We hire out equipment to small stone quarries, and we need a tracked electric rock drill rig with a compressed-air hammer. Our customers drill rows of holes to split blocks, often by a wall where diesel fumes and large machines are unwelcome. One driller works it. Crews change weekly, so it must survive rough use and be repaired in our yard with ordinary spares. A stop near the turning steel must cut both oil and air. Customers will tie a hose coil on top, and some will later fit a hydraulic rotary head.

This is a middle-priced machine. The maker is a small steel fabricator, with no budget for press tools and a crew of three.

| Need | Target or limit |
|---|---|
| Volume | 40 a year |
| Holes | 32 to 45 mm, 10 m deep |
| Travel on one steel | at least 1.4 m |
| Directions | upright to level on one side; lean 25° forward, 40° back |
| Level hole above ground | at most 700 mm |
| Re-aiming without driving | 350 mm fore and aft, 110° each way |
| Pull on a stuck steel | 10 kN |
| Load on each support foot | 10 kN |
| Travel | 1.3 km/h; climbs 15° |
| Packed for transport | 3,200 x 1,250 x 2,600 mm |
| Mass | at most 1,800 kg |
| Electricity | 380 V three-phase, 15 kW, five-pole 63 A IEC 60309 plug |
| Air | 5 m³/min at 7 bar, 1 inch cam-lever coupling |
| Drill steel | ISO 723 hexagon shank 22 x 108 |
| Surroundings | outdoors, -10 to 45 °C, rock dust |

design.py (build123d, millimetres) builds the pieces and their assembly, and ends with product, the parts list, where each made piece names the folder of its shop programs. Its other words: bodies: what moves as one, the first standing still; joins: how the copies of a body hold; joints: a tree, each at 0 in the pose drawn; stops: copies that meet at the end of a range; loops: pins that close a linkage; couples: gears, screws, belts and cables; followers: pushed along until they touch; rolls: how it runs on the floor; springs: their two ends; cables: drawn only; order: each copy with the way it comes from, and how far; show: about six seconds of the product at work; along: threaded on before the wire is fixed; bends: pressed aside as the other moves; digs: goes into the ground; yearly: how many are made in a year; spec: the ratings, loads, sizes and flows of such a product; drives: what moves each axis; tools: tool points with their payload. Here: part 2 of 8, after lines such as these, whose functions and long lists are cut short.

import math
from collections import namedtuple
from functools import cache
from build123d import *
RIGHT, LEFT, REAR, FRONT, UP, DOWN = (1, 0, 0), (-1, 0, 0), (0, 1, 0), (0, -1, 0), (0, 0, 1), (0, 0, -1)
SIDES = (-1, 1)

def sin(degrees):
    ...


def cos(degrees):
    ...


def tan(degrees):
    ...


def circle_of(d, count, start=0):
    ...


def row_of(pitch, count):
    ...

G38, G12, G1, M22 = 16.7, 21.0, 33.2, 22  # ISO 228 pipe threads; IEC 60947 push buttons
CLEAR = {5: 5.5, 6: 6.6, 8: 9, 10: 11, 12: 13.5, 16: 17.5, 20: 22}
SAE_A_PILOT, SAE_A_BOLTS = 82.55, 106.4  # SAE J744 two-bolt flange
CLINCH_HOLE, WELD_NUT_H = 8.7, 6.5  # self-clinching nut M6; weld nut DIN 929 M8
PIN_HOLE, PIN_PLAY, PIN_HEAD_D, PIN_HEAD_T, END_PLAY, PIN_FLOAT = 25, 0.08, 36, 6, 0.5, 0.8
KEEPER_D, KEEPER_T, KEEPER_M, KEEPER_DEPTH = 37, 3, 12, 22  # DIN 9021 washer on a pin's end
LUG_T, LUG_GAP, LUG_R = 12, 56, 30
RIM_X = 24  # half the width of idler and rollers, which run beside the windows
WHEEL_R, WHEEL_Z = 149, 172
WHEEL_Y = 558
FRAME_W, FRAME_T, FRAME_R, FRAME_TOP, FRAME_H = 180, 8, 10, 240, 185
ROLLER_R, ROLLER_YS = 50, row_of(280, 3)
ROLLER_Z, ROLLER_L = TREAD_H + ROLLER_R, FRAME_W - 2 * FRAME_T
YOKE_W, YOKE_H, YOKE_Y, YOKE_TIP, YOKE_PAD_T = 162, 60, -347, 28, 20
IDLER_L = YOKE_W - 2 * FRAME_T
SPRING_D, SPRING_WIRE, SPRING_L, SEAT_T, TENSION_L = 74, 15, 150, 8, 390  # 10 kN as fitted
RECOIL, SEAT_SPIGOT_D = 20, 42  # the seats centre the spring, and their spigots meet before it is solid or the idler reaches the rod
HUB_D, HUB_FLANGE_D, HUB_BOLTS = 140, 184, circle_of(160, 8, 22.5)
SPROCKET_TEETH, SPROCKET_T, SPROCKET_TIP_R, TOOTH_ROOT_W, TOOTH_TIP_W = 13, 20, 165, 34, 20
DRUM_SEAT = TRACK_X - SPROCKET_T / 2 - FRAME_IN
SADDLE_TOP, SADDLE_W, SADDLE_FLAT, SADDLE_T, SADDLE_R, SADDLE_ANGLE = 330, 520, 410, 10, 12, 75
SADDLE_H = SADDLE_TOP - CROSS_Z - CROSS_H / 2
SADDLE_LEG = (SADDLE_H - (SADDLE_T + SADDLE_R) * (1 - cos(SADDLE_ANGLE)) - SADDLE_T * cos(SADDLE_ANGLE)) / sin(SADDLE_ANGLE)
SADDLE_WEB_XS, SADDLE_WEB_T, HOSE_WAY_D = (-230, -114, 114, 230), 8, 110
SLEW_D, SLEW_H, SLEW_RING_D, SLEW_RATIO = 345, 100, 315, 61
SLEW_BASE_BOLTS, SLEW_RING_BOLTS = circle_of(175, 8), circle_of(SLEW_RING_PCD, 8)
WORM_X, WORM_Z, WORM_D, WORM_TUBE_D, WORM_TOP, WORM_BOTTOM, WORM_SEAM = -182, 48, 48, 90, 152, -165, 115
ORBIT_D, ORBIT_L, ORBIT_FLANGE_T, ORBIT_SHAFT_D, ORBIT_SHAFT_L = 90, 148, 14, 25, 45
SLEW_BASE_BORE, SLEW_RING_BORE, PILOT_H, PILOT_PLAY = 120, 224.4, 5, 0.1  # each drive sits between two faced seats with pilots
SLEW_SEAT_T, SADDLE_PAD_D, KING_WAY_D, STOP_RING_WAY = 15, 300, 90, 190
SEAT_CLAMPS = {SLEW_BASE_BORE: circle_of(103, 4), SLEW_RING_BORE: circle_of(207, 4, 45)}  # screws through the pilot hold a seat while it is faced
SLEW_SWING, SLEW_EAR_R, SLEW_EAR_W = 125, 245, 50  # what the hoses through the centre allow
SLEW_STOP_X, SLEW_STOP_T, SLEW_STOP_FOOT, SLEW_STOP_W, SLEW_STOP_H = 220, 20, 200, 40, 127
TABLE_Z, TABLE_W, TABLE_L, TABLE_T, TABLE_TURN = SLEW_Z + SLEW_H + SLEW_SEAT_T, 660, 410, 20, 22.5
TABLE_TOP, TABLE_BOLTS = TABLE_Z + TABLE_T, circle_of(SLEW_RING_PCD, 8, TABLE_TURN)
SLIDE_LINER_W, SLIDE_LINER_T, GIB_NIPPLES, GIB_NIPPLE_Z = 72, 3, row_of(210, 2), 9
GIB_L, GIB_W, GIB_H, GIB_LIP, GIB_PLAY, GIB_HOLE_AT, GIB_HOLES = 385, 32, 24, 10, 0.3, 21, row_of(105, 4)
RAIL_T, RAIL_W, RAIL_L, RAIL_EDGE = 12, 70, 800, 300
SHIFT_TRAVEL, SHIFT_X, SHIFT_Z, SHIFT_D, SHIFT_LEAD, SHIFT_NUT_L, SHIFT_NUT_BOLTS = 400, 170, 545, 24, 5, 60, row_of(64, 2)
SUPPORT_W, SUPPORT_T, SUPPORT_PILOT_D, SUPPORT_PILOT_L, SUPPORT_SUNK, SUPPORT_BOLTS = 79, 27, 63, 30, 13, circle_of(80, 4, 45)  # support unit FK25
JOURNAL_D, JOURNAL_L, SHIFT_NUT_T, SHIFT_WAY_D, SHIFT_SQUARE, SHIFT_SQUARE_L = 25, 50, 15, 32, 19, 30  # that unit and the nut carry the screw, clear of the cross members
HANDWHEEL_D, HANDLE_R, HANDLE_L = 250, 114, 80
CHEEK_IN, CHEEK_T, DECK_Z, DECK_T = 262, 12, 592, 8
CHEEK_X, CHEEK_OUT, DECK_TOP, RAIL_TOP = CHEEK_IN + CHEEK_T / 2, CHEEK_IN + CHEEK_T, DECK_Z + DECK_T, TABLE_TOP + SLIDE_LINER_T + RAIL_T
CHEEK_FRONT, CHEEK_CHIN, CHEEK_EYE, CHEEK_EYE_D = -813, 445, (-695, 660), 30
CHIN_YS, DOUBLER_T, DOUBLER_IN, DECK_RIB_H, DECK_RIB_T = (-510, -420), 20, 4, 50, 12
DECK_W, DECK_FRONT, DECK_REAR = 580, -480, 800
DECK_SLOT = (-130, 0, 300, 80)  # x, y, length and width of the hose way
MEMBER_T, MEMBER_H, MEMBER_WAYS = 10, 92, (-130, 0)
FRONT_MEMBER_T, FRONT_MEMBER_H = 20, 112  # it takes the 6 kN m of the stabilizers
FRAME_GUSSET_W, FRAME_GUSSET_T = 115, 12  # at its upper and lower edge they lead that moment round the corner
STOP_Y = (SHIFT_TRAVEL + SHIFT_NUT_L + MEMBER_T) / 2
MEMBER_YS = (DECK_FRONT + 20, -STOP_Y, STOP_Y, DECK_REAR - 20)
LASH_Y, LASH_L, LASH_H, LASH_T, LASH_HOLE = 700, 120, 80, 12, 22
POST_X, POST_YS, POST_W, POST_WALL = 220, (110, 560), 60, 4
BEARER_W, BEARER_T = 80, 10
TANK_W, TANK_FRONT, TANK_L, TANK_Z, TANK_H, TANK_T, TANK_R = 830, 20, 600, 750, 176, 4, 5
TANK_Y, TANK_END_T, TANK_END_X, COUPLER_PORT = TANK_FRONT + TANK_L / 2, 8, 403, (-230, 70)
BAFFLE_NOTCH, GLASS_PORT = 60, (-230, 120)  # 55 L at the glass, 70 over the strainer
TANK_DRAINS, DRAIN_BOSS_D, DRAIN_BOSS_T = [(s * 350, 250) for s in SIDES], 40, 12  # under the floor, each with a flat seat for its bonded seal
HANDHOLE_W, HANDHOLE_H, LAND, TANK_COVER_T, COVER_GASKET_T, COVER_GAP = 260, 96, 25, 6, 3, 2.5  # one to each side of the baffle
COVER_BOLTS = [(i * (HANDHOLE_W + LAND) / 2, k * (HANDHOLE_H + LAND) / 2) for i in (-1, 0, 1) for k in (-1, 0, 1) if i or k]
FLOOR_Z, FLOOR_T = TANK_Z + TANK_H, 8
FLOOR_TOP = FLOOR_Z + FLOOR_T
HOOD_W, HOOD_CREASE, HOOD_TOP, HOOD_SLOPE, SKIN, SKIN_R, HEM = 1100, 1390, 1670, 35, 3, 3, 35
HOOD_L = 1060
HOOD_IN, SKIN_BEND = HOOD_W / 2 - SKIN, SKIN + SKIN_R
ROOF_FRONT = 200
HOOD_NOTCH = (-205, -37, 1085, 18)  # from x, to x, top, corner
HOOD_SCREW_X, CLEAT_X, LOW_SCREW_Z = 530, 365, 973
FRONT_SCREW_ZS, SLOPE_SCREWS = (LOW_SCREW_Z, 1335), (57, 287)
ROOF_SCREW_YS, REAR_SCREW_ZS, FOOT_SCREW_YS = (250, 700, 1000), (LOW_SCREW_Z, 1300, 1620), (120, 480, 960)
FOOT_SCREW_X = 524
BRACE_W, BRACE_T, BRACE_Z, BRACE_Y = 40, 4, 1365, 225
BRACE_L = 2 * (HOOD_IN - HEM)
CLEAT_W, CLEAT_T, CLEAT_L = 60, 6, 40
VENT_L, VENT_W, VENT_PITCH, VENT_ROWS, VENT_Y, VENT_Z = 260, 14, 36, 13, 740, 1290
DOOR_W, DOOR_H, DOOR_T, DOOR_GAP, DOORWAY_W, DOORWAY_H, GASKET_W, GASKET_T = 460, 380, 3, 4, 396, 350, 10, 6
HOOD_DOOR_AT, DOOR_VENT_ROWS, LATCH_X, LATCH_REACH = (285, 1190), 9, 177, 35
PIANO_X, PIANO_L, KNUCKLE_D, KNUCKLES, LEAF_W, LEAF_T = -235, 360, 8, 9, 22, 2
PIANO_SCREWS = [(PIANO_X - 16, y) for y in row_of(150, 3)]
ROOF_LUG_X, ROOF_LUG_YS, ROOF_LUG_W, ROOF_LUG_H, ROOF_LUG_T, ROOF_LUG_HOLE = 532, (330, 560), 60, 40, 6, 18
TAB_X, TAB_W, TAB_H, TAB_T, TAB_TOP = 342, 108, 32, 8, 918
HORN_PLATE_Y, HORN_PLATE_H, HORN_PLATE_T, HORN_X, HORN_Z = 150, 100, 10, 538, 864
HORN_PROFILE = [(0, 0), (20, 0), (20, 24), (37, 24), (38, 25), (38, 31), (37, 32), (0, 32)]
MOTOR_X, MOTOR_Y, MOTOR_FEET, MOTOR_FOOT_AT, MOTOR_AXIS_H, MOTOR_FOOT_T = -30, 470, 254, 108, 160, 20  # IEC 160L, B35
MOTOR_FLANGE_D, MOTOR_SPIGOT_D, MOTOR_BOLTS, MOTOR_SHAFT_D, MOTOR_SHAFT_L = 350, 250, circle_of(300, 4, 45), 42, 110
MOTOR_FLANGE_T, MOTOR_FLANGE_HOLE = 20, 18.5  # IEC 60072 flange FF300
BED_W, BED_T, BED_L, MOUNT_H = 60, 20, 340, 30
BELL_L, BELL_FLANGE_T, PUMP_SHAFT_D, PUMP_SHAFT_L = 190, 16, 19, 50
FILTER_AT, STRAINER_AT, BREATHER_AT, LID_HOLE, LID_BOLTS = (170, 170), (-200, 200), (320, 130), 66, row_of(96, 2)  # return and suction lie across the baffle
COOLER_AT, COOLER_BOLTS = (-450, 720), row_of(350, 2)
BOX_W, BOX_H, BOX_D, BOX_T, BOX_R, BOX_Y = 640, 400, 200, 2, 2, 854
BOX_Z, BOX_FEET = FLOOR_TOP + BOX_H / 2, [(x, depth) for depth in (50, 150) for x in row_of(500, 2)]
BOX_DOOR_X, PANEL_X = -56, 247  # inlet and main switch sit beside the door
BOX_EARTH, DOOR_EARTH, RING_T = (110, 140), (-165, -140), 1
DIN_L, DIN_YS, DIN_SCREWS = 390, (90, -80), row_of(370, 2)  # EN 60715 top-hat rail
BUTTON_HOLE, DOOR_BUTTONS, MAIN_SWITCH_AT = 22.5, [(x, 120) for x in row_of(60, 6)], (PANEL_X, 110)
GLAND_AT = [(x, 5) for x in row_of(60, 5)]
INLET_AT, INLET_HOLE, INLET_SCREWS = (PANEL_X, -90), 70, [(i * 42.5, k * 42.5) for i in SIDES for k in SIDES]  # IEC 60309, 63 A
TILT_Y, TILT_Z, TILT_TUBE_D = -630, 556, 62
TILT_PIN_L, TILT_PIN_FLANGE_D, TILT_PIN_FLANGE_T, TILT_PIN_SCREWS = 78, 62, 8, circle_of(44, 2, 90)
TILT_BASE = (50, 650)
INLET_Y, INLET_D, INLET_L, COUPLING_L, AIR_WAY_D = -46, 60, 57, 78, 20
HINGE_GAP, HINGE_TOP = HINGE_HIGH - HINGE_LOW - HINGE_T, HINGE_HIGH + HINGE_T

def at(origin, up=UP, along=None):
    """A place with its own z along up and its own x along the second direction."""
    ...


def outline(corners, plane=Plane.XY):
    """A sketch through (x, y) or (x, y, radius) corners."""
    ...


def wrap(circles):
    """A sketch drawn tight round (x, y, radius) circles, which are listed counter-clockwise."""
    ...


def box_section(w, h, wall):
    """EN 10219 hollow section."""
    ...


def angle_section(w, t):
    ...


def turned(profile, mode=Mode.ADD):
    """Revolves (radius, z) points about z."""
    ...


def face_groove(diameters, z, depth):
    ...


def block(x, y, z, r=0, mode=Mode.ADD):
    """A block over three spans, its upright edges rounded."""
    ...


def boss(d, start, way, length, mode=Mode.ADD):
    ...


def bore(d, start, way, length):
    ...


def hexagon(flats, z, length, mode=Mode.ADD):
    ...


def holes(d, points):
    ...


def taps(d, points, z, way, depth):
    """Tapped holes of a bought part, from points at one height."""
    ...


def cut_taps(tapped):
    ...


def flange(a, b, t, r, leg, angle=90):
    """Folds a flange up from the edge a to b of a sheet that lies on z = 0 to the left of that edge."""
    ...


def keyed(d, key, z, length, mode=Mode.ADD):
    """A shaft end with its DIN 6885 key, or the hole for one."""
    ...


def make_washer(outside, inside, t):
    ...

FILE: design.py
@cache
def make_saddle():
    x, y = SADDLE_W / 2, SADDLE_FLAT / 2
    with BuildPart() as part:
        block((-x, x), (-y, y), (0, SADDLE_T))
        Hole(HOSE_WAY_D / 2)
        holes(CLEAR[16], SLEW_BASE_BOLTS)
        for s in SIDES:
            flange((s * x, s * y), (-s * x, s * y), SADDLE_T, SADDLE_R, SADDLE_LEG, SADDLE_ANGLE)
    return part.part


@cache
def make_saddle_web():
    top = SADDLE_H - SADDLE_T
    knee = (SADDLE_FLAT / 2 + SADDLE_R * sin(SADDLE_ANGLE), top - SADDLE_R * (1 - cos(SADDLE_ANGLE)))
    half = [(knee[0] + SADDLE_LEG * cos(SADDLE_ANGLE), 0), knee, (SADDLE_FLAT / 2, top)]
    with BuildPart() as part:
        extrude(outline(half + [(-x, y) for x, y in half[::-1]]), SADDLE_WEB_T)
        holes(HOSE_WAY_D * 0.75, [(0, top / 2)])
    return part.part


def slew_seat(plan, bolts, drive_bore, faced=True):
    """A seat for one ring of a slewing drive, with a pilot that enters its bore."""
    with BuildPart() as part:
        extrude(plan, SLEW_SEAT_T + PILOT_H)
        if faced:
            face_groove((drive_bore - PILOT_PLAY, 2 * SLEW_D), SLEW_SEAT_T, PILOT_H)
        holes(CLEAR[16], bolts)
        holes(CLEAR[6], SEAT_CLAMPS[drive_bore])
    return part.part


def saddle_pad_plan():
    with BuildSketch() as plan:
        Circle(SADDLE_PAD_D / 2)
        Circle(KING_WAY_D / 2, mode=Mode.SUBTRACT)
    return plan.sketch


@cache
def make_saddle_pad():
    return slew_seat(saddle_pad_plan(), SLEW_BASE_BOLTS, SLEW_BASE_BORE)


@cache
def make_slew_stop():
    foot, top = SLEW_STOP_FOOT / 2, SLEW_STOP_W / 2
    with BuildPart() as part:
        extrude(outline([(-foot, 0), (foot, 0), (foot, 10), (top, SLEW_STOP_H - 20), (top, SLEW_STOP_H), (-top, SLEW_STOP_H), (-top, SLEW_STOP_H - 20), (-foot, 10)]), SLEW_STOP_T)
    return part.part


@cache
def make_idler_yoke():
    bend = FRAME_T + FRAME_R
    x, y, axle = YOKE_W / 2 - bend, YOKE_H / 2, YOKE_Y + WHEEL_Y
    with BuildPart() as part:
        block((-x, x), (-y, y), (0, FRAME_T))
        Hole(CLEAR[20] / 2)
        for s in SIDES:
            flange((s * x, -s * y), (s * x, s * y), FRAME_T, FRAME_R, axle + YOKE_TIP - bend)
        bore(CLEAR[16], (-YOKE_W / 2, 0, axle), RIGHT, YOKE_W)
    return part.part


@cache
def make_yoke_pad():
    with BuildPart() as part:
        with BuildSketch():
            Rectangle(YOKE_W - 2 * (FRAME_T + FRAME_R), YOKE_H)
        extrude(amount=YOKE_PAD_T)
        Hole(CLEAR[20] / 2)
    return part.part


SPRING_SEAT_L = SEAT_T + (SPRING_L - RECOIL) / 2
SPRING_SEAT_PROFILE = [(CLEAR[20] / 2, 0), (SPRING_D / 2, 0), (SPRING_D / 2, SEAT_T), (SEAT_SPIGOT_D / 2, SEAT_T), (SEAT_SPIGOT_D / 2, SPRING_SEAT_L - 3), (SEAT_SPIGOT_D / 2 - 2, SPRING_SEAT_L), (CLEAR[20] / 2, SPRING_SEAT_L)]


@cache
def make_spring_seat():
    with BuildPart() as part:
        turned(SPRING_SEAT_PROFILE)
    return part.part


def axle_taps(d, length):
    return [(d, (0, 0, s * length / 2), (0, 0, -s), 2 * d) for s in SIDES]


def wheel_axle(d, length, thread):
    with BuildPart() as part:
        Cylinder(d / 2, length)
        for s in SIDES:
            boss(d + 12, (0, 0, s * length / 2), (0, 0, -s), 12)
        cut_taps(axle_taps(thread, length))
    return part.part


@cache
def make_idler_axle():
    return wheel_axle(35, IDLER_L, 16)


@cache
def make_roller_axle():
    return wheel_axle(25, ROLLER_L, 12)


@cache
def make_idler():
    half = [(17.6, IDLER_L / 2 - 12.5), (36, IDLER_L / 2 - 12.5), (42, 20), (60, 7), (128, 7), (138, RIM_X), (WHEEL_R - 2, RIM_X), (WHEEL_R, RIM_X - 2)]
    with BuildPart() as part:
        turned(half + [(r, -z) for r, z in half[::-1]])
        holes(36, circle_of(180, 5))
    return part.part


@cache
def make_roller():
    half = [(12.6, ROLLER_L / 2 - 12.5), (17, ROLLER_L / 2 - 12.5), (17, RIM_X + 6), (30, RIM_X), (ROLLER_R - 2, RIM_X), (ROLLER_R, RIM_X - 2)]
    with BuildPart() as part:
        turned(half + [(r, -z) for r, z in half[::-1]])
    return part.part


TRAVEL_MOTOR_TAPS, TRAVEL_DRUM_TAPS = taps(10, HUB_BOLTS, 0, UP, 20), taps(10, HUB_BOLTS, DRUM_SEAT, DOWN, 20)


@cache
def make_travel_motor():
    with BuildPart() as part:
        turned([(0, -60), (60, -60), (66, -14), (HUB_D / 2, -14), (HUB_D / 2, 0), (HUB_FLANGE_D / 2, 0), (HUB_FLANGE_D / 2, 20), (66, 20), (66, 55), (45, 55), (45, 150), (0, 150)])
        block((-48, 48), (-34, 34), (-92, -60), 6)
        for s in SIDES:
            boss(22, (s * 24, 0, -92), DOWN, 14)
        cut_taps(TRAVEL_MOTOR_TAPS)
    return part.part


@cache
def make_travel_drum():
    with BuildPart() as part:
        turned([(45.2, 55.5), (HUB_D / 2, 55.5), (HUB_D / 2, DRUM_SEAT - 20), (HUB_FLANGE_D / 2, DRUM_SEAT - 20), (HUB_FLANGE_D / 2, DRUM_SEAT), (HUB_D / 2, DRUM_SEAT), (HUB_D / 2, 168), (64, 175), (0, 175), (0, 150.5), (45.2, 150.5)])
        for x, y in circle_of(90, 2):
            boss(16, (x, y, 175), UP, 4)
        cut_taps(TRAVEL_DRUM_TAPS)
    return part.part


@cache
def make_track_sprocket():
    root, tip = TOOTH_ROOT_W / 2, TOOTH_TIP_W / 2
    tooth = outline([(HUB_FLANGE_D / 2, -root), (WHEEL_R, -root), (SPROCKET_TIP_R, -tip, 3), (SPROCKET_TIP_R, tip, 3), (WHEEL_R, root), (HUB_FLANGE_D / 2, root)])
    with BuildPart() as part:
        with BuildSketch():
            Circle(WHEEL_R)
            with PolarLocations(0, SPROCKET_TEETH):
                add(tooth)
        extrude(amount=SPROCKET_T)
        Hole(HUB_D / 2 + 0.25)
        holes(CLEAR[10], HUB_BOLTS)
    return part.part


# ================================================================ slewing drive and orbital motor
SLEW_HOUSING_TAPS = [*taps(16, SLEW_BASE_BOLTS, 0, UP, 32), *[(12, (WORM_X + x, WORM_TOP, WORM_Z), FRONT, 18) for x in row_of(SAE_A_BOLTS, 2)]]
SLEW_RING_TAPS = taps(16, SLEW_RING_BOLTS, SLEW_H, DOWN, 32)


def sae_flange():
    return wrap([(SAE_A_BOLTS / 2, 0, 12), (0, 0, ORBIT_D / 2), (-SAE_A_BOLTS / 2, 0, 12), (0, 0, ORBIT_D / 2)])


@cache
def make_slew_housing():
    with BuildPart() as part:
        turned([(SLEW_BASE_BORE / 2, 0), (SLEW_D / 2 - 6, 0), (SLEW_D / 2, 6), (SLEW_D / 2, 88), (SLEW_D / 2 - 3, 91), (SLEW_BASE_BORE / 2, 91)])
        boss(WORM_TUBE_D - 4, (WORM_X, WORM_BOTTOM, WORM_Z), REAR, WORM_TOP - WORM_BOTTOM - 1)
        boss(WORM_TUBE_D, (WORM_X, WORM_BOTTOM - 2, WORM_Z), REAR, 62)
        boss(WORM_TUBE_D, (WORM_X, WORM_SEAM, WORM_Z), REAR, WORM_TOP - WORM_SEAM - 1)  # the motor's adapter
        extrude(at((WORM_X, WORM_TOP, WORM_Z), FRONT, RIGHT) * sae_flange(), 22)
        turned([(112, 14), (SLEW_RING_D / 2 + 1, 14), (SLEW_RING_D / 2 + 1, 82), (164, 82), (164, 92), (112, 92)], Mode.SUBTRACT)
        bore(WORM_D + 0.4, (WORM_X, WORM_BOTTOM + 12, WORM_Z), REAR, WORM_TOP - WORM_BOTTOM)
        bore(SAE_A_PILOT + 0.1, (WORM_X, WORM_TOP, WORM_Z), FRONT, 7)
        cut_taps(SLEW_HOUSING_TAPS)
    return part.part


@cache
def make_slew_ring():
    """The worm wheel, which is the outer ring of the four-point ball race."""
    with BuildPart() as part:
        turned([(SLEW_RING_BORE / 2, 14.5), (SLEW_RING_D / 2, 14.5), (SLEW_RING_D / 2, SLEW_H - 1), (SLEW_RING_D / 2 - 1, SLEW_H), (SLEW_RING_BORE / 2, SLEW_H)])
        cut_taps(SLEW_RING_TAPS)
    return part.part


@cache
def make_slew_seal():
    with BuildPart() as part:
        turned([(SLEW_RING_D / 2 + 0.1, 82), (164, 82), (164, 93), (SLEW_RING_D / 2 + 0.1, 97)])
    return part.part


def worm(d, length):
    """Lies along z under the motor's face, with a keyed socket for the motor's shaft."""
    with BuildPart() as part:
        boss(d, (0, 0, -8), DOWN, length - 8)
        keyed(ORBIT_SHAFT_D, 8, -ORBIT_SHAFT_L - 2, ORBIT_SHAFT_L, Mode.SUBTRACT)
    return part.part


@cache
def make_slew_worm():
    return worm(WORM_D, WORM_TOP - WORM_BOTTOM - 12.5)


@cache
def make_orbital_motor():
    r = ORBIT_D / 2
    with BuildPart() as part:
        extrude(sae_flange(), ORBIT_FLANGE_T)
        turned([(0, -6), (SAE_A_PILOT / 2, -6), (SAE_A_PILOT / 2, 0), (r - 5, 0), (r - 5, 80), (r, 86), (r, 104), (r - 2, 105), (r - 2, 108), (r, 109), (r, ORBIT_L - 10), (r - 3, ORBIT_L - 7), (0, ORBIT_L - 7)])
        for x, y in circle_of(66, 7):
            boss(15, (x, y, ORBIT_L - 7), UP, 7)
        block((30, 50), (-30, 30), (70, 102), 4)
        for y in row_of(36, 2):
            boss(20, (50, y, 86), RIGHT, 14)
        holes(CLEAR[12], [(x, 0) for x in row_of(SAE_A_BOLTS, 2)])
        turned([(0, -6), (15.1, -6), (15.1, 108), (30.2, 108), (30.2, 130), (0, 130)], Mode.SUBTRACT)
    return part.part


@cache
def make_orbital_shaft():
    with BuildPart() as part:
        turned([(0, -8), (15, -8), (15, 108.2), (30, 108.2), (30, 129.8), (0, 129.8)])
        keyed(ORBIT_SHAFT_D, 8, -ORBIT_SHAFT_L, ORBIT_SHAFT_L - 8)
    return part.part


# ================================================================ turntable and upper frame
def stop_ear(near, far, reach):
    """An ear along x, whose flank at y = near meets a stop."""
    return outline([(0, near), (reach, near, 3), (reach, far, 12), (0, far)])


def stop_ring_plan():
    with BuildSketch() as plan:
        Circle(SLEW_RING_D / 2)
        for s in SIDES:
            add(stop_ear(s * SLEW_STOP_W / 2, s * (SLEW_STOP_W / 2 + SLEW_EAR_W), SLEW_EAR_R), rotation=s * SLEW_SWING)
        Circle(STOP_RING_WAY / 2, mode=Mode.SUBTRACT)
    return plan.sketch


@cache
def make_stop_ring():
    return slew_seat(stop_ring_plan(), TABLE_BOLTS, SLEW_RING_BORE)


@cache
def make_turntable():
    with BuildPart() as part:
        with BuildSketch():
            RectangleRounded(TABLE_W, TABLE_L, 15)
        extrude(amount=TABLE_T)
        Hole(HOSE_WAY_D / 2)
        holes(CLEAR[16], TABLE_BOLTS)
        holes(10, [(s * (RAIL_EDGE - GIB_LIP + GIB_HOLE_AT), y) for s in SIDES for y in GIB_HOLES])
        holes(10, [(SHIFT_X + x, 0) for x in SHIFT_NUT_BOLTS])
    return part.part


@cache
def make_gib():
    with BuildPart() as part:
        block((-GIB_L / 2, GIB_L / 2), (0, GIB_W), (0, GIB_H))
        block((-GIB_L / 2, GIB_L / 2), (0, GIB_LIP + GIB_PLAY), (0, RAIL_T + GIB_PLAY), mode=Mode.SUBTRACT)
        holes(CLEAR[10], [(x, GIB_HOLE_AT) for x in GIB_HOLES])
        for x in GIB_NIPPLES:
            bore(6, (x, GIB_W, GIB_NIPPLE_Z), FRONT, GIB_W)
    return part.part


@cache
def make_slide_liner():
    """Lies under gib and rail, held by the gib's screws."""
    with BuildPart() as part:
        block((-GIB_L / 2, GIB_L / 2), (GIB_W - SLIDE_LINER_W, GIB_W), (0, SLIDE_LINER_T), 3)
        holes(CLEAR[10], [(x, GIB_HOLE_AT) for x in GIB_HOLES])
    return part.part


def flat_bar(w, t, length):
    with BuildPart() as part:
        with BuildSketch():
            Rectangle(w, t)
        extrude(amount=length)
    return part.part


@cache
def make_shift_rail():
    return flat_bar(RAIL_W, RAIL_T, RAIL_L)


@cache
def make_frame_side():
    eye_y, eye_z = CHEEK_EYE
    corners = [(DECK_REAR, RAIL_TOP), (DECK_REAR, DECK_Z), (DECK_FRONT - 70, DECK_Z, 40), (eye_y + 5, eye_z + 55, 36), (CHEEK_FRONT, HINGE_TOP + 16), (CHEEK_FRONT, CHEEK_CHIN), (CHIN_YS[0], CHEEK_CHIN, 30), (CHIN_YS[1], RAIL_TOP, 30)]
    with BuildPart() as part:
        extrude(outline([(y - TILT_Y, z - TILT_Z, *r) for y, z, *r in corners]), CHEEK_T)
        Hole(PIN_HOLE / 2)
        holes(8, TILT_PIN_SCREWS)
        holes(CHEEK_EYE_D, [(eye_y - TILT_Y, eye_z - TILT_Z)])
    return part.part


@cache
def make_frame_doubler():
    """Carries the stabilizer's moment past the tilt pin to the front member."""
    front, rear, low = CHEEK_FRONT + DOUBLER_IN, MEMBER_YS[0] - FRONT_MEMBER_T / 2, CHEEK_CHIN + DOUBLER_IN
    corners = [(rear, DECK_Z), (front + 10, DECK_Z), (front, DECK_Z - 10), (front, low), (CHIN_YS[0], low, 30), (rear, DECK_Z - FRONT_MEMBER_H)]
    with BuildPart() as part:
        extrude(outline([(y - TILT_Y, z - TILT_Z, *r) for y, z, *r in corners]), DOUBLER_T)
        Hole(PIN_HOLE / 2)
        holes(CLEAR[8], TILT_PIN_SCREWS)
    return part.part


@cache
def make_deck_rib():
    return flat_bar(DECK_RIB_T, DECK_RIB_H, 2 * STOP_Y - MEMBER_T)


@cache
def make_tank_bearer():
    return flat_bar(BEARER_W, BEARER_T, TANK_L - 2 * (TANK_T + TANK_R))


@cache
def make_front_member():
    with BuildPart() as part:
        block((-CHEEK_IN, CHEEK_IN), (-FRONT_MEMBER_H, 0), (0, FRONT_MEMBER_T))
    return part.part


@cache
def make_frame_gusset():
    return rib(FRAME_GUSSET_W, FRAME_GUSSET_W, FRAME_GUSSET_T)


def cross_member(screw_way):
    with BuildPart() as part:
        block((-CHEEK_IN, CHEEK_IN), (-MEMBER_H, 0), (0, MEMBER_T))
        holes(screw_way, [(SHIFT_X, SHIFT_Z - DECK_Z)])
        holes(MEMBER_H * 0.6, [(x, -MEMBER_H / 2) for x in MEMBER_WAYS])
    return part.part


@cache
def make_cross_member():
    return cross_member(SHIFT_WAY_D)


@cache
def make_rear_member():
    with BuildPart() as part:
        add(cross_member(SUPPORT_PILOT_D + 0.5))
        holes(8, [(SHIFT_X + x, SHIFT_Z - DECK_Z + y) for x, y in SUPPORT_BOLTS])
    return part.part


@cache
def make_deck():
    x, y, length, width = DECK_SLOT
    with BuildPart() as part:
        block((-DECK_W / 2, DECK_W / 2), (DECK_FRONT, DECK_REAR), (0, DECK_T), 10)
        with BuildSketch():
            with Locations((x, y)):
                SlotOverall(length, width, rotation=90)
        extrude(amount=DECK_T, mode=Mode.SUBTRACT)
    return part.part


def cylinder_lug(height):
    with BuildPart() as part:
        with BuildSketch():
            Circle(LUG_R)
            Polygon((-LUG_R, 0), (-LUG_R, -height), (LUG_R, -height), (LUG_R, 0), align=None)
        extrude(amount=LUG_T)
        Hole(PIN_HOLE / 2)
    return part.part


@cache
def make_deck_lug():
    return cylinder_lug(TILT_BASE[1] - DECK_TOP)


@cache
def make_lashing_lug():
    with BuildPart() as part:
        extrude(outline([(0, 0), (0, -LASH_H), (LASH_L, -LASH_H, 30), (LASH_L, 0, 20)]), LASH_T)
        holes(LASH_HOLE, [(LASH_L - 28, -28)])
    return part.part


@cache
def make_tank_post():
    with BuildPart() as part:
        extrude(box_section(POST_W, POST_W, POST_WALL), TANK_Z - BEARER_T - DECK_TOP)
    return part.part


SHIFT_REACH = MEMBER_YS[3] - MEMBER_YS[1] + 1.5 * MEMBER_T
SHIFT_SCREW_TAPS = [(12, (0, 0, JOURNAL_L + SHIFT_SQUARE_L), DOWN, KEEPER_DEPTH)]
SHIFT_SCREW_END = [(JOURNAL_D, (0, 0, JOURNAL_L), DOWN, JOURNAL_L - SUPPORT_T)]  # a lock nut on it clamps the bearings against the collar


@cache
def make_shift_screw():
    """The rear member's outer face lies on z = 0."""
    r, collar, w = SHIFT_D / 2, -SUPPORT_PILOT_L, SHIFT_SQUARE / 2
    with BuildPart() as part:
        turned([(0, -SHIFT_REACH), (r - 2, -SHIFT_REACH), (r, 2 - SHIFT_REACH), (r, collar - 8), (r + 4, collar - 8), (r + 4, collar), (JOURNAL_D / 2, collar), (JOURNAL_D / 2, JOURNAL_L), (0, JOURNAL_L)])
        block((-w, w), (-w, w), (JOURNAL_L, JOURNAL_L + SHIFT_SQUARE_L), 5)
        cut_taps(SHIFT_SCREW_TAPS)
    return part.part


def support_race(play):
    """The inner rings of the two angular contact bearings, between the collars that the seals run on."""
    low, high = -SUPPORT_PILOT_L, SUPPORT_T
    return [(JOURNAL_D / 2, low), (17 + play, low), (17 + play, low + 12 - play), (22 + play, low + 12 - play), (22 + play, high - 15 + play), (17 + play, high - 15 + play), (17 + play, high), (JOURNAL_D / 2, high)]


@cache
def make_shift_bearing():
    w = SUPPORT_W / 2
    with BuildPart() as part:
        block((-w, w), (-w, w), (0, SUPPORT_T), 14)
        boss(SUPPORT_PILOT_D, (0, 0, 0), DOWN, SUPPORT_PILOT_L - 1)
        turned([(0, -SUPPORT_PILOT_L), *support_race(0.05)[1:-1], (0, SUPPORT_T)], Mode.SUBTRACT)
        bore(42, (0, 0, SUPPORT_T), DOWN, 1)
        with Locations(*[(x, y, SUPPORT_T) for x, y in SUPPORT_BOLTS]):
            CounterBoreHole(CLEAR[8] / 2, 7.5, SUPPORT_SUNK)
    return part.part


@cache
def make_shift_bearing_race():
    with BuildPart() as part:
        turned(support_race(0))
    return part.part


@cache
def make_shift_lock_nut():
    with BuildPart() as part:
        hexagon(35, 0, SHIFT_NUT_T)
        Hole(JOURNAL_D / 2)
    return part.part


@cache
def make_shift_nut():
    y = SHIFT_NUT_L / 2
    with BuildPart() as part:
        block((-44, 44), (-y, y), (0, 15), 5)
        block((-19, 19), (-y, y), (0, SHIFT_Z - TABLE_TOP + 22))
        bore(SHIFT_D + 0.2, (0, -y, SHIFT_Z - TABLE_TOP), REAR, SHIFT_NUT_L)
        holes(CLEAR[10], [(x, 0) for x in SHIFT_NUT_BOLTS])
    return part.part


@cache
def make_handwheel():
    r, w = HANDWHEEL_D / 2, SHIFT_SQUARE / 2 + 0.05
    with BuildPart() as part:
        boss(42, (0, 0, 0), UP, SHIFT_SQUARE_L + END_PLAY)
        revolve(outline([(r - 22, 12, 8), (r, 12, 8), (r, 34, 8), (r - 22, 34, 8)], Plane.XZ), Axis.Z)
        with BuildSketch(Plane.XY.offset(21.5)):
            with PolarLocations(r / 2, 3, 30):
                Rectangle(r - 30, 18)
        extrude(amount=4, both=True)
        boss(14, (0, -HANDLE_R, 30), UP, 20)
        boss(24, (0, -HANDLE_R, 50), UP, HANDLE_L)
        block((-w, w), (-w, w), (0, SHIFT_SQUARE_L + 1), mode=Mode.SUBTRACT)
    return part.part


# ================================================================ tank, floor and hood
@cache
def make_tank_shell():
    bend = TANK_T + TANK_R
    x, y = TANK_W / 2, TANK_L / 2 - bend
    with BuildPart() as part:
        block((-x, x), (-y, y), (0, TANK_T))
        holes(G12 + 3, TANK_DRAINS)
        for s in SIDES:
            flange((s * x, s * y), (-s * x, s * y), TANK_T, TANK_R, TANK_H - bend)
    return part.part


@cache
def make_drain_boss():
    return make_washer(DRAIN_BOSS_D, G12, DRAIN_BOSS_T)


def tank_end(port):
    y = TANK_L / 2 - TANK_T
    with BuildPart() as part:
        with BuildSketch():
            add(outline([(-y, TANK_T, TANK_R), (y, TANK_T, TANK_R), (y, TANK_H), (-y, TANK_H)]))
            with Locations((0, TANK_H / 2)):
                RectangleRounded(HANDHOLE_W, HANDHOLE_H, 20, mode=Mode.SUBTRACT)
        extrude(amount=TANK_END_T)
        holes(G1, [port])
        holes(8, [(u, v + TANK_H / 2) for u, v in COVER_BOLTS])
    return part.part


@cache
def make_tank_end_left():
    return tank_end(GLASS_PORT)


@cache
def make_tank_end_right():
    return tank_end(COUPLER_PORT)


def handhole_plate(t):
    with BuildPart() as part:
        with BuildSketch():
            RectangleRounded(HANDHOLE_W + 2 * LAND, HANDHOLE_H + 2 * LAND, 12)
        extrude(amount=t)
        holes(CLEAR[8], COVER_BOLTS)
    return part.part


@cache
def make_tank_cover():
    return handhole_plate(TANK_COVER_T)


@cache
def make_cover_gasket():
    with BuildPart() as part:
        add(handhole_plate(COVER_GASKET_T))
        block((-HANDHOLE_W / 2, HANDHOLE_W / 2), (-HANDHOLE_H / 2, HANDHOLE_H / 2), (0, COVER_GASKET_T), 20, Mode.SUBTRACT)
    return part.part


@cache
def make_tank_baffle():
    y = TANK_L / 2 - TANK_T
    with BuildPart() as part:
        extrude(outline([(BAFFLE_NOTCH - y, TANK_T), (y - BAFFLE_NOTCH, TANK_T), (y, BAFFLE_NOTCH), (y, TANK_H - BAFFLE_NOTCH / 2), (-y, TANK_H - BAFFLE_NOTCH / 2), (-y, BAFFLE_NOTCH)]), TANK_T)
    return part.part


FOOT_SCREWS = [(s * FOOT_SCREW_X, y) for s in SIDES for y in FOOT_SCREW_YS]
LID_SCREWS = [(x + d, y) for x, y in (FILTER_AT, STRAINER_AT) for d in LID_BOLTS]
COOLER_SCREWS = [(COOLER_AT[0], COOLER_AT[1] + d) for d in COOLER_BOLTS]
BOX_SCREWS, FRAME_EARTH = [(-x, BOX_Y + d) for x, d in BOX_FEET], (-BOX_EARTH[0], BOX_Y + BOX_EARTH[1])


@cache
def make_hood_floor():
    with BuildPart() as part:
        block((-HOOD_IN, HOOD_IN), (SKIN, HOOD_L - SKIN), (0, FLOOR_T), 5)
        holes(LID_HOLE, [FILTER_AT, STRAINER_AT])
        holes(G1, [BREATHER_AT])
        holes(8, FOOT_SCREWS + LID_SCREWS + COOLER_SCREWS + BOX_SCREWS)
        holes(CLEAR[6], [FRAME_EARTH])
    return part.part


@cache
def make_motor_bed():
    with BuildPart() as part:
        with BuildSketch():
            Rectangle(BED_W, BED_T)
        extrude(amount=BED_L / 2, both=True)
        for z in row_of(MOTOR_FEET, 2):
            bore(12, (0, BED_T / 2, z), FRONT, BED_T)
    return part.part


@cache
def make_tank_tab():
    x = TAB_W / 2
    with BuildPart() as part:
        extrude(outline([(-x, 0), (-x, -TAB_H / 3), (-x / 3, -TAB_H, 20), (x / 3, -TAB_H, 20), (x, -TAB_H / 3), (x, 0)]), TAB_T)
    return part.part

@cache
def make_horn_plate():
    length = HORN_X - TANK_END_X - TANK_END_T
    with BuildPart() as part:
        extrude(outline([(0, 0), (0, -HORN_PLATE_H), (length, -HORN_PLATE_H, 12), (length, 0)]), HORN_PLATE_T)
    return part.part


@cache
def make_cable_horn():
    with BuildPart() as part:
        turned(HORN_PROFILE)
    return part.part


@cache
def make_hood_cleat():
    with BuildPart() as part:
        extrude(angle_section(CLEAT_W, CLEAT_T), CLEAT_L / 2, both=True)
        bore(6, (0, LOW_SCREW_Z - FLOOR_TOP, 0), RIGHT, CLEAT_T)
    return part.part


@cache
def make_hood_brace():
    with BuildPart() as part:
        extrude(angle_section(BRACE_W, BRACE_T), BRACE_L / 2, both=True)
        bore(CLINCH_HOLE, (0, BRACE_W / 2, 0), RIGHT, BRACE_T)
    return part.part


SLOPE_OUT = (0, -cos(HOOD_SLOPE), sin(HOOD_SLOPE))
# Where the panels' screws sit, as (y, z, outward), the same on both sides.
HOOD_SEAMS = [*[(0, z, FRONT) for z in FRONT_SCREW_ZS], *[(d * sin(HOOD_SLOPE), HOOD_CREASE + d * cos(HOOD_SLOPE), SLOPE_OUT) for d in SLOPE_SCREWS],
              *[(y, HOOD_TOP, UP) for y in ROOF_SCREW_YS], *[(HOOD_L, z, REAR) for z in REAR_SCREW_ZS]]
HOOD_SCREWS = [*[((s * HOOD_SCREW_X, y, z), out) for y, z, out in HOOD_SEAMS for s in SIDES], *[((s * CLEAT_X, 0, LOW_SCREW_Z), FRONT) for s in SIDES],
               ((0, 0, BRACE_Z), FRONT), ((0, BRACE_Y, HOOD_TOP), UP)]
HOOD_FRONT_AT, HOOD_ROOF_AT = at((0, 0, FLOOR_Z), REAR, LEFT), at((0, HOOD_L, HOOD_TOP), DOWN, RIGHT)


def screw_holes(panel_at, outward):
    for spot, out in HOOD_SCREWS:
        if out in outward:
            hole = Plane(panel_at.inverse() * at(spot, out))
            bore(CLEAR[6] + 0.4, hole.origin, -hole.z_dir, SKIN)


def doorway(x, y):
    """Cuts a door's opening and the holes for its hinge's nuts."""
    block((x - DOORWAY_W / 2, x + DOORWAY_W / 2), (y - DOORWAY_H / 2, y + DOORWAY_H / 2), (0, SKIN), 6, Mode.SUBTRACT)
    for u, v in PIANO_SCREWS:
        bore(CLINCH_HOLE, (x + u, y + v, 0), UP, SKIN)


@cache
def make_hood_side_left():
    inset = SKIN + SKIN_BEND
    top, crease = HOOD_TOP - inset - FLOOR_TOP, HOOD_CREASE - inset * tan(HOOD_SLOPE / 2) - FLOOR_TOP
    corners = [(inset, SKIN_BEND), (HOOD_L - inset, SKIN_BEND), (HOOD_L - inset, top), (inset + (top - crease) * tan(HOOD_SLOPE), top), (inset, crease)]
    with BuildPart() as part:
        with BuildSketch():
            Polygon(*corners, align=None)
            with Locations((VENT_Y, VENT_Z - FLOOR_TOP)):
                with GridLocations(1, VENT_PITCH, 1, VENT_ROWS):
                    SlotOverall(VENT_L, VENT_W, mode=Mode.SUBTRACT)
        extrude(amount=SKIN)
        doorway(HOOD_DOOR_AT[0], HOOD_DOOR_AT[1] - FLOOR_TOP)
        for a, b in zip(corners, corners[1:] + corners[:1]):
            relief = (Vector(b) - Vector(a)).normalized() * SKIN
            flange(Vector(a) + relief, Vector(b) - relief, SKIN, SKIN_R, HEM - SKIN_BEND)
        for y, z, (_, out_y, out_z) in HOOD_SEAMS:
            bore(CLINCH_HOLE, (y, z - FLOOR_TOP, HOOD_IN - HOOD_SCREW_X), (-out_y, -out_z, 0), inset)
        for y in FOOT_SCREW_YS:
            bore(CLEAR[8], (y, 0, HOOD_IN - FOOT_SCREW_X), REAR, SKIN)
    return part.part


@cache
def make_hood_side_right():
    with BuildPart() as part:
        add(mirror(make_hood_side_left(), Plane.YZ, mode=Mode.PRIVATE))
    return part.part


@cache
def make_hood_front():
    x, setback = HOOD_W / 2, SKIN_BEND * tan(HOOD_SLOPE / 2)
    top, (left, right, notch_top, corner) = HOOD_CREASE - FLOOR_Z - setback, HOOD_NOTCH
    with BuildPart() as part:
        extrude(outline([(-x, 0), (-right, 0), (-right, notch_top - FLOOR_Z, corner), (-left, notch_top - FLOOR_Z, corner), (-left, 0), (x, 0), (x, top), (-x, top)]), SKIN)
        flange((x, top), (-x, top), SKIN, SKIN_R, (HOOD_TOP - HOOD_CREASE) / cos(HOOD_SLOPE) - setback, HOOD_SLOPE)
        screw_holes(HOOD_FRONT_AT, (FRONT, SLOPE_OUT))
    return part.part


@cache
def make_notch_trim():
    left, right, top, corner = HOOD_NOTCH

    def arch(grow, z):
        return outline([(-right - grow, FLOOR_T), (-right - grow, top - FLOOR_Z + grow, corner + grow), (grow - left, top - FLOOR_Z + grow, corner + grow), (grow - left, FLOOR_T)], Plane.XY.offset(z))

    with BuildPart() as part:
        extrude(arch(8, -1.5), SKIN + 3, dir=UP)
        extrude(arch(-1.5, -1.5), SKIN + 3, dir=UP, mode=Mode.SUBTRACT)
        extrude(arch(8, 0) - arch(0, 0), SKIN, dir=UP, mode=Mode.SUBTRACT)
    return part.part


@cache
def make_hood_roof():
    x, drop = HOOD_W / 2, HOOD_TOP - FLOOR_Z
    with BuildPart() as part:
        block((-x, x), (SKIN_BEND, HOOD_L - ROOF_FRONT), (0, SKIN))
        flange((-x, SKIN_BEND), (x, SKIN_BEND), SKIN, SKIN_R, drop - SKIN_BEND)
        with BuildSketch(Plane.XZ):
            with Locations((0, drop)):
                RectangleRounded(BOX_W + 10, 2 * (BOX_H + FLOOR_T + 5), 6)
            with Locations((0, (drop - BOX_H) / 2)):
                with GridLocations(VENT_L + 40, VENT_PITCH, 3, 5):
                    SlotOverall(VENT_L, VENT_W)
        extrude(amount=-SKIN, mode=Mode.SUBTRACT)
        screw_holes(HOOD_ROOF_AT, (UP, REAR))
    return part.part


@cache
def make_roof_lug():
    x = ROOF_LUG_W / 2
    with BuildPart() as part:
        extrude(outline([(-x, 0), (x, 0), (x / 2, ROOF_LUG_H, 12), (-x / 2, ROOF_LUG_H, 12)]), ROOF_LUG_T)
        holes(ROOF_LUG_HOLE, [(0, ROOF_LUG_H / 2)])
    return part.part


def door_leaf():
    with BuildPart() as part:
        with BuildSketch():
            RectangleRounded(DOOR_W, DOOR_H, 4)
        extrude(amount=DOOR_T)
        holes(BUTTON_HOLE, [(LATCH_X, 0)])
    return part.part


@cache
def make_hood_door():
    """The right one opens on filler and return filter, the left one on strainer and pump."""
    with BuildPart() as part:
        add(door_leaf())
        with BuildSketch():
            with GridLocations(1, VENT_PITCH, 1, DOOR_VENT_ROWS):
                SlotOverall(VENT_L, VENT_W)
        extrude(amount=DOOR_T, mode=Mode.SUBTRACT)
    return part.part


KNUCKLE_L = PIANO_L / KNUCKLES
KNUCKLE_YS = [y - KNUCKLE_L / 2 for y in row_of(KNUCKLE_L, KNUCKLES)]


@cache
def make_door_hinge_leaf():
    """The fixed half with the pin, which lies along y."""
    r, y = KNUCKLE_D / 2, PIANO_L / 2
    with BuildPart() as part:
        block((-LEAF_W, LEAF_W), (-y, y), (-r, LEAF_T - r))
        boss(KNUCKLE_D - 0.2, (0, -y, 0), REAR, PIANO_L)
        for start in KNUCKLE_YS[1::2]:
            block((-r - 0.2, r + 0.2), (start - 0.2, start + KNUCKLE_L + 0.2), (-r, r), mode=Mode.SUBTRACT)
        boss(r, (0, -y, 0), REAR, PIANO_L)
        holes(CLEAR[6], [(u - PIANO_X, v) for u, v in PIANO_SCREWS])
    return part.part


@cache
def make_door_hinge_flap():
    """The lugs on its knuckles meet the fixed leaf at a right angle."""
    r, y = KNUCKLE_D / 2, PIANO_L / 2
    with BuildPart() as part:
        block((r + 0.2, LEAF_W), (-y, y), (-LEAF_T, 0))
        for start in KNUCKLE_YS[1::2]:
            boss(KNUCKLE_D - 0.2, (0, start, 0), REAR, KNUCKLE_L)
            block((0, LEAF_W), (start, start + KNUCKLE_L), (-LEAF_T, 0))
            block((-LEAF_T, 0), (start, start + KNUCKLE_L), (0, KNUCKLE_D))
        bore(r + 0.1, (0, -y, 0), REAR, PIANO_L)
    return part.part


LATCH_L, TONGUE_W, TONGUE_T, TONGUE_RAMP = 16, 15, 4, 2.5
LATCH_TAPS = [(6, (0, 0, -LATCH_L - TONGUE_T), UP, 12)]


@cache
def make_latch_body():
    """The crescent on its inner end stops the tongue after a quarter turn."""
    w = TONGUE_W / 2
    with BuildPart() as part:
        turned([(6.1, -LATCH_L), (w + 0.2, -LATCH_L), (w + 0.2, -LATCH_L - TONGUE_T), (M22 / 2, -LATCH_L - TONGUE_T), (M22 / 2, 0), (14, 0), (14, 3), (12, 6), (10, 6), (10, 1), (6.1, 1)])
        extrude(outline([(0, 0), (0, -w), (M22, -w), (M22, M22), (-w, M22), (-w, 0)], Plane.XY.offset(-LATCH_L)), TONGUE_T, dir=DOWN, mode=Mode.SUBTRACT)
    return part.part


@cache
def make_latch_spindle():
    with BuildPart() as part:
        turned([(0, -LATCH_L - 0.1), (6, -LATCH_L - 0.1), (6, 1.1), (9.8, 1.1), (9.8, 2.5), (0, 2.5)])
        block((-4, 4), (-4, 4), (-LATCH_L - TONGUE_T, 6))
        cut_taps(LATCH_TAPS)
    return part.part


@cache
def make_latch_tongue():
    """Its ramps draw the door onto the gasket."""
    w, low, top = TONGUE_W / 2, -LATCH_L - TONGUE_T - 0.1, -DOOR_T - DOOR_GAP - SKIN
    half = [(w, low + TONGUE_T / 2), (w, top - TONGUE_RAMP), (1, top)]
    with BuildPart() as part:
        boss(TONGUE_W, (0, 0, low), UP, TONGUE_T)
        block((0, LATCH_REACH / 2 + TONGUE_T), (-w, w), (low, low + TONGUE_T))
        extrude(outline(half + [(-y, z) for y, z in half[::-1]], Plane.YZ.offset(LATCH_REACH / 2)), LATCH_REACH / 2, dir=RIGHT)
        block((-4, 4), (-4, 4), (low, 0), mode=Mode.SUBTRACT)
    return part.part


# ================================================================ power unit
MOUNT_THREADS = [(12, (0, 0, 0), DOWN, 16)], [(12, (0, 0, MOUNT_H), DOWN, 18)]
BELL_TAPS = taps(10, [(x, 0) for x in row_of(SAE_A_BOLTS, 2)], BELL_L, DOWN, 18)


@cache
def make_motor_mount():
    with BuildPart() as part:
        turned([(0, -16), (6, -16), (6, 0), (28, 0), (28, 3), (25, 15), (28, MOUNT_H - 3), (28, MOUNT_H), (0, MOUNT_H)])
        cut_taps(MOUNT_THREADS[1])
    return part.part


@cache
def make_electric_motor():
    """The shaft points along z, the feet toward -y."""
    with BuildPart() as part:
        turned([(0, 0), (112, 0), (112, 5), (MOTOR_SPIGOT_D / 2, 5), (MOTOR_SPIGOT_D / 2, 0), (MOTOR_FLANGE_D / 2, 0), (MOTOR_FLANGE_D / 2, -MOTOR_FLANGE_T), (115, -MOTOR_FLANGE_T), (115, -55), (132, -65), (132, -420), (156, -420), (156, -510), (130, -540), (0, -540)])
        with BuildSketch(Plane.XY.offset(-415)):
            with PolarLocations(141, 19, -18, 228):
                Rectangle(26, 4)
        extrude(amount=340)
        block((-75, 75), (120, 245), (-250, -90), 8)
        for s in SIDES:
            block((s * 85, s * 155), (-MOTOR_AXIS_H, MOTOR_FOOT_T - MOTOR_AXIS_H), (-MOTOR_FOOT_AT - MOTOR_FEET - 25, 25 - MOTOR_FOOT_AT))
            block((s * 70, s * 100), (-MOTOR_AXIS_H, -80), (-MOTOR_FOOT_AT - MOTOR_FEET - 25, 25 - MOTOR_FOOT_AT))
            for z in (MOTOR_FOOT_AT, MOTOR_FOOT_AT + MOTOR_FEET):
                bore(14.5, (s * MOTOR_FEET / 2, -MOTOR_AXIS_H, -z), REAR, MOTOR_FOOT_T)
        turned([(0, 0), (22.6, 0), (22.6, -100), (85.5, -100), (85.5, -380), (22.6, -380), (22.6, -445), (140, -445), (140, -500), (0, -500)], Mode.SUBTRACT)
        with BuildSketch(Plane.XY.offset(-540)):
            with PolarLocations(80, 24):
                SlotOverall(70, 8)
        extrude(amount=42, mode=Mode.SUBTRACT)
        for x, y in MOTOR_BOLTS:
            bore(MOTOR_FLANGE_HOLE, (x, y, 0), DOWN, MOTOR_FLANGE_T)
    return part.part


@cache
def make_motor_rotor():
    with BuildPart() as part:
        turned([(0, 1), (22.5, 1), (22.5, -101), (85, -101), (85, -379), (22.5, -379), (22.5, -490), (0, -490)])
        with BuildSketch(Plane.XY.offset(-490)):
            with PolarLocations(75, 7):
                Rectangle(115, 4)
        extrude(amount=38)
        keyed(MOTOR_SHAFT_D, 12, 1, MOTOR_SHAFT_L - 1)
    return part.part


@cache
def make_bell_housing():
    with BuildPart() as part:
        turned([(109, 6), (MOTOR_SPIGOT_D / 2 + 0.05, 6), (MOTOR_SPIGOT_D / 2 + 0.05, 0), (MOTOR_FLANGE_D / 2, 0), (MOTOR_FLANGE_D / 2, BELL_FLANGE_T), (120, BELL_FLANGE_T), (80, BELL_L), (SAE_A_PILOT / 2 + 0.05, BELL_L), (SAE_A_PILOT / 2 + 0.05, BELL_L - 18), (72, BELL_L - 18)])
        holes(CLEAR[16], MOTOR_BOLTS)
        cut_taps(BELL_TAPS)
    return part.part


@cache
def make_coupling():
    end = BELL_L - 20
    with BuildPart() as part:
        turned([(0, 60), (38, 60), (38, 100), (47, 100), (47, 112), (44, 113), (44, 132), (47, 133), (47, 145), (30, 145), (30, end), (0, end)])
        keyed(MOTOR_SHAFT_D, 12, 60, MOTOR_SHAFT_L - 60, Mode.SUBTRACT)
        keyed(PUMP_SHAFT_D, 5, BELL_L - PUMP_SHAFT_L, PUMP_SHAFT_L, Mode.SUBTRACT)
    return part.part


@cache
def make_pump():
    with BuildPart() as part:
        extrude(sae_flange(), 14)
        boss(SAE_A_PILOT, (0, 0, 0), DOWN, 6)
        boss(76, (0, 0, 0), UP, 45)
        block((-42, 42), (-52, 52), (45, 135), 20)
        boss(42, (0, -52, 100), FRONT, 30)
        boss(26, (0, 52, 75), REAR, 28)
        holes(CLEAR[10], [(x, 0) for x in row_of(SAE_A_BOLTS, 2)])
        turned([(0, -6), (11.1, -6), (11.1, 70), (28.2, 70), (28.2, 100), (0, 100)], Mode.SUBTRACT)
    return part.part


@cache
def make_pump_shaft():
    with BuildPart() as part:
        turned([(0, -8), (11, -8), (11, 70.2), (28, 70.2), (28, 99.8), (0, 99.8)])
        keyed(PUMP_SHAFT_D, 5, -PUMP_SHAFT_L, PUMP_SHAFT_L - 8)
    return part.part


def tank_top_unit(profile, port_z, port_d, *ports):
    with BuildPart() as part:
        extrude(wrap([(LID_BOLTS[1], 0, 12), (0, 0, 42), (LID_BOLTS[0], 0, 12), (0, 0, 42)]), 10)
        turned(profile)
        for port in ports:
            boss(port_d, (0, 0, port_z), port, 60)
        holes(CLEAR[8], [(x, 0) for x in LID_BOLTS])
        for port in ports:
            bore(port_d - 10, (0, 0, port_z), port, 60)
        bore(port_d - 8, (0, 0, port_z + 8), DOWN, 250)
    return part.part


@cache
def make_return_filter():
    return tank_top_unit([(0, -140), (26, -140), (32, -130), (32, 0), (35, 10), (35, 62), (14, 70), (14, 80), (0, 80)], 34, 30, REAR, FRONT)


@cache
def make_suction_strainer():
    return tank_top_unit([(0, -174), (31, -174), (31, -134), (19, -131), (19, 0), (26, 10), (26, 55), (18, 64), (0, 64)], 36, 40, REAR)


PLUG_THREAD = [(G1, (0, 0, 0), DOWN, 14)]


def screw_in_unit(profile):
    """Something that screws into a G1 port by its hexagon."""
    with BuildPart() as part:
        boss(G1, (0, 0, 0), DOWN, 14)
        hexagon(41, 0, 10)
        turned(profile)
        bore(AIR_WAY_D, (0, 0, -14), UP, 22)
    return part.part


@cache
def make_breather():
    return screw_in_unit([(0, 10), (16, 10), (16, 28), (38, 28), (38, 60), (30, 68), (0, 68)])


@cache
def make_sight_glass():
    return screw_in_unit([(0, 10), (16, 10), (12, 14), (0, 14)])


@cache
def make_return_coupler():
    return screw_in_unit([(0, 10), (12, 10), (12, 20), (18, 22), (18, 52), (11, 54), (11, 68), (14, 68), (14, 88), (0, 88)])


@cache
def make_oil_cooler():
    with BuildPart() as part:
        block((-40, 40), (-190, 190), (0, 4), 6)
        block((-32, 32), (-155, 155), (4, 370), 6)
        with BuildSketch(Plane.YZ.offset(-32)):
            with Locations((0, 187)):
                with GridLocations(1, 20, 1, 15):
                    Rectangle(270, 10)
        extrude(amount=64, mode=Mode.SUBTRACT)
        boss(290, (32, 0, 187), RIGHT, 50)
        bore(280, (32, 0, 187), RIGHT, 50)
        boss(110, (34, 0, 187), RIGHT, 80)
        boss(18, (114, 0, 187), RIGHT, 14)
        bore(9, (128, 0, 187), LEFT, 14)
        with BuildSketch(Plane.YZ.offset(74)):
            with Locations((0, 187)):
                with PolarLocations(96, 5):
                    Rectangle(92, 16)
        extrude(amount=6)
        for y in row_of(240, 2):
            boss(28, (0, y, 370), UP, 24)
        holes(CLEAR[8], [(0, y) for y in COOLER_BOLTS])
    return part.part


# ================================================================ electrical box
@cache
def make_electrical_box():
    """Back, top and bottom; the two sides and the door frame are welded on all round."""
    bend = BOX_T + BOX_R
    x, y = BOX_W / 2, BOX_H / 2 - bend
    with BuildPart() as part:
        block((-x, x), (-y, y), (0, BOX_T))
        with Locations((BOX_DOOR_X, 0)):
            holes(CLEAR[5], [(u, v) for u in DIN_SCREWS for v in DIN_YS])
            holes(BUTTON_HOLE, GLAND_AT)
        for s in SIDES:
            flange((s * x, s * y), (-s * x, s * y), BOX_T, BOX_R, BOX_D - bend)
        for u, depth in BOX_FEET:
            bore(CLEAR[8], (u, -BOX_H / 2, depth), REAR, BOX_T)
        bore(CLEAR[6], (BOX_EARTH[0], -BOX_H / 2, BOX_EARTH[1]), REAR, BOX_T)
    return part.part


@cache
def make_box_side():
    y = BOX_H / 2 - BOX_T
    with BuildPart() as part:
        extrude(outline([(-y, BOX_T, BOX_R), (y, BOX_T, BOX_R), (y, BOX_D), (-y, BOX_D)]), BOX_T)
    return part.part


@cache
def make_door_frame():
    with BuildPart() as part:
        with BuildSketch():
            RectangleRounded(BOX_W, BOX_H, 1)
        extrude(amount=SKIN)
        doorway(BOX_DOOR_X, 0)
        holes(BUTTON_HOLE, [MAIN_SWITCH_AT])
        with Locations(INLET_AT):
            Hole(INLET_HOLE / 2)
            holes(CLEAR[6] + 0.4, INLET_SCREWS)
    return part.part


@cache
def make_box_door():
    with BuildPart() as part:
        add(door_leaf())
        holes(CLEAR[6], [DOOR_EARTH])
        holes(BUTTON_HOLE, DOOR_BUTTONS)
    return part.part


@cache
def make_door_gasket():
    with BuildPart() as part:
        with BuildSketch():
            RectangleRounded(DOORWAY_W + 4 + 2 * GASKET_W, DOORWAY_H + 4 + 2 * GASKET_W, 8 + GASKET_W)
            RectangleRounded(DOORWAY_W + 4, DOORWAY_H + 4, 8, mode=Mode.SUBTRACT)
        extrude(amount=GASKET_T)
    return part.part


@cache
def make_ring_terminal():
    with BuildPart() as part:
        extrude(wrap([(0, 0, 6), (12, 0, 3)]), RING_T)
        boss(6, (12, 0, 3), RIGHT, 12)
        Hole(3.2)
    return part.part
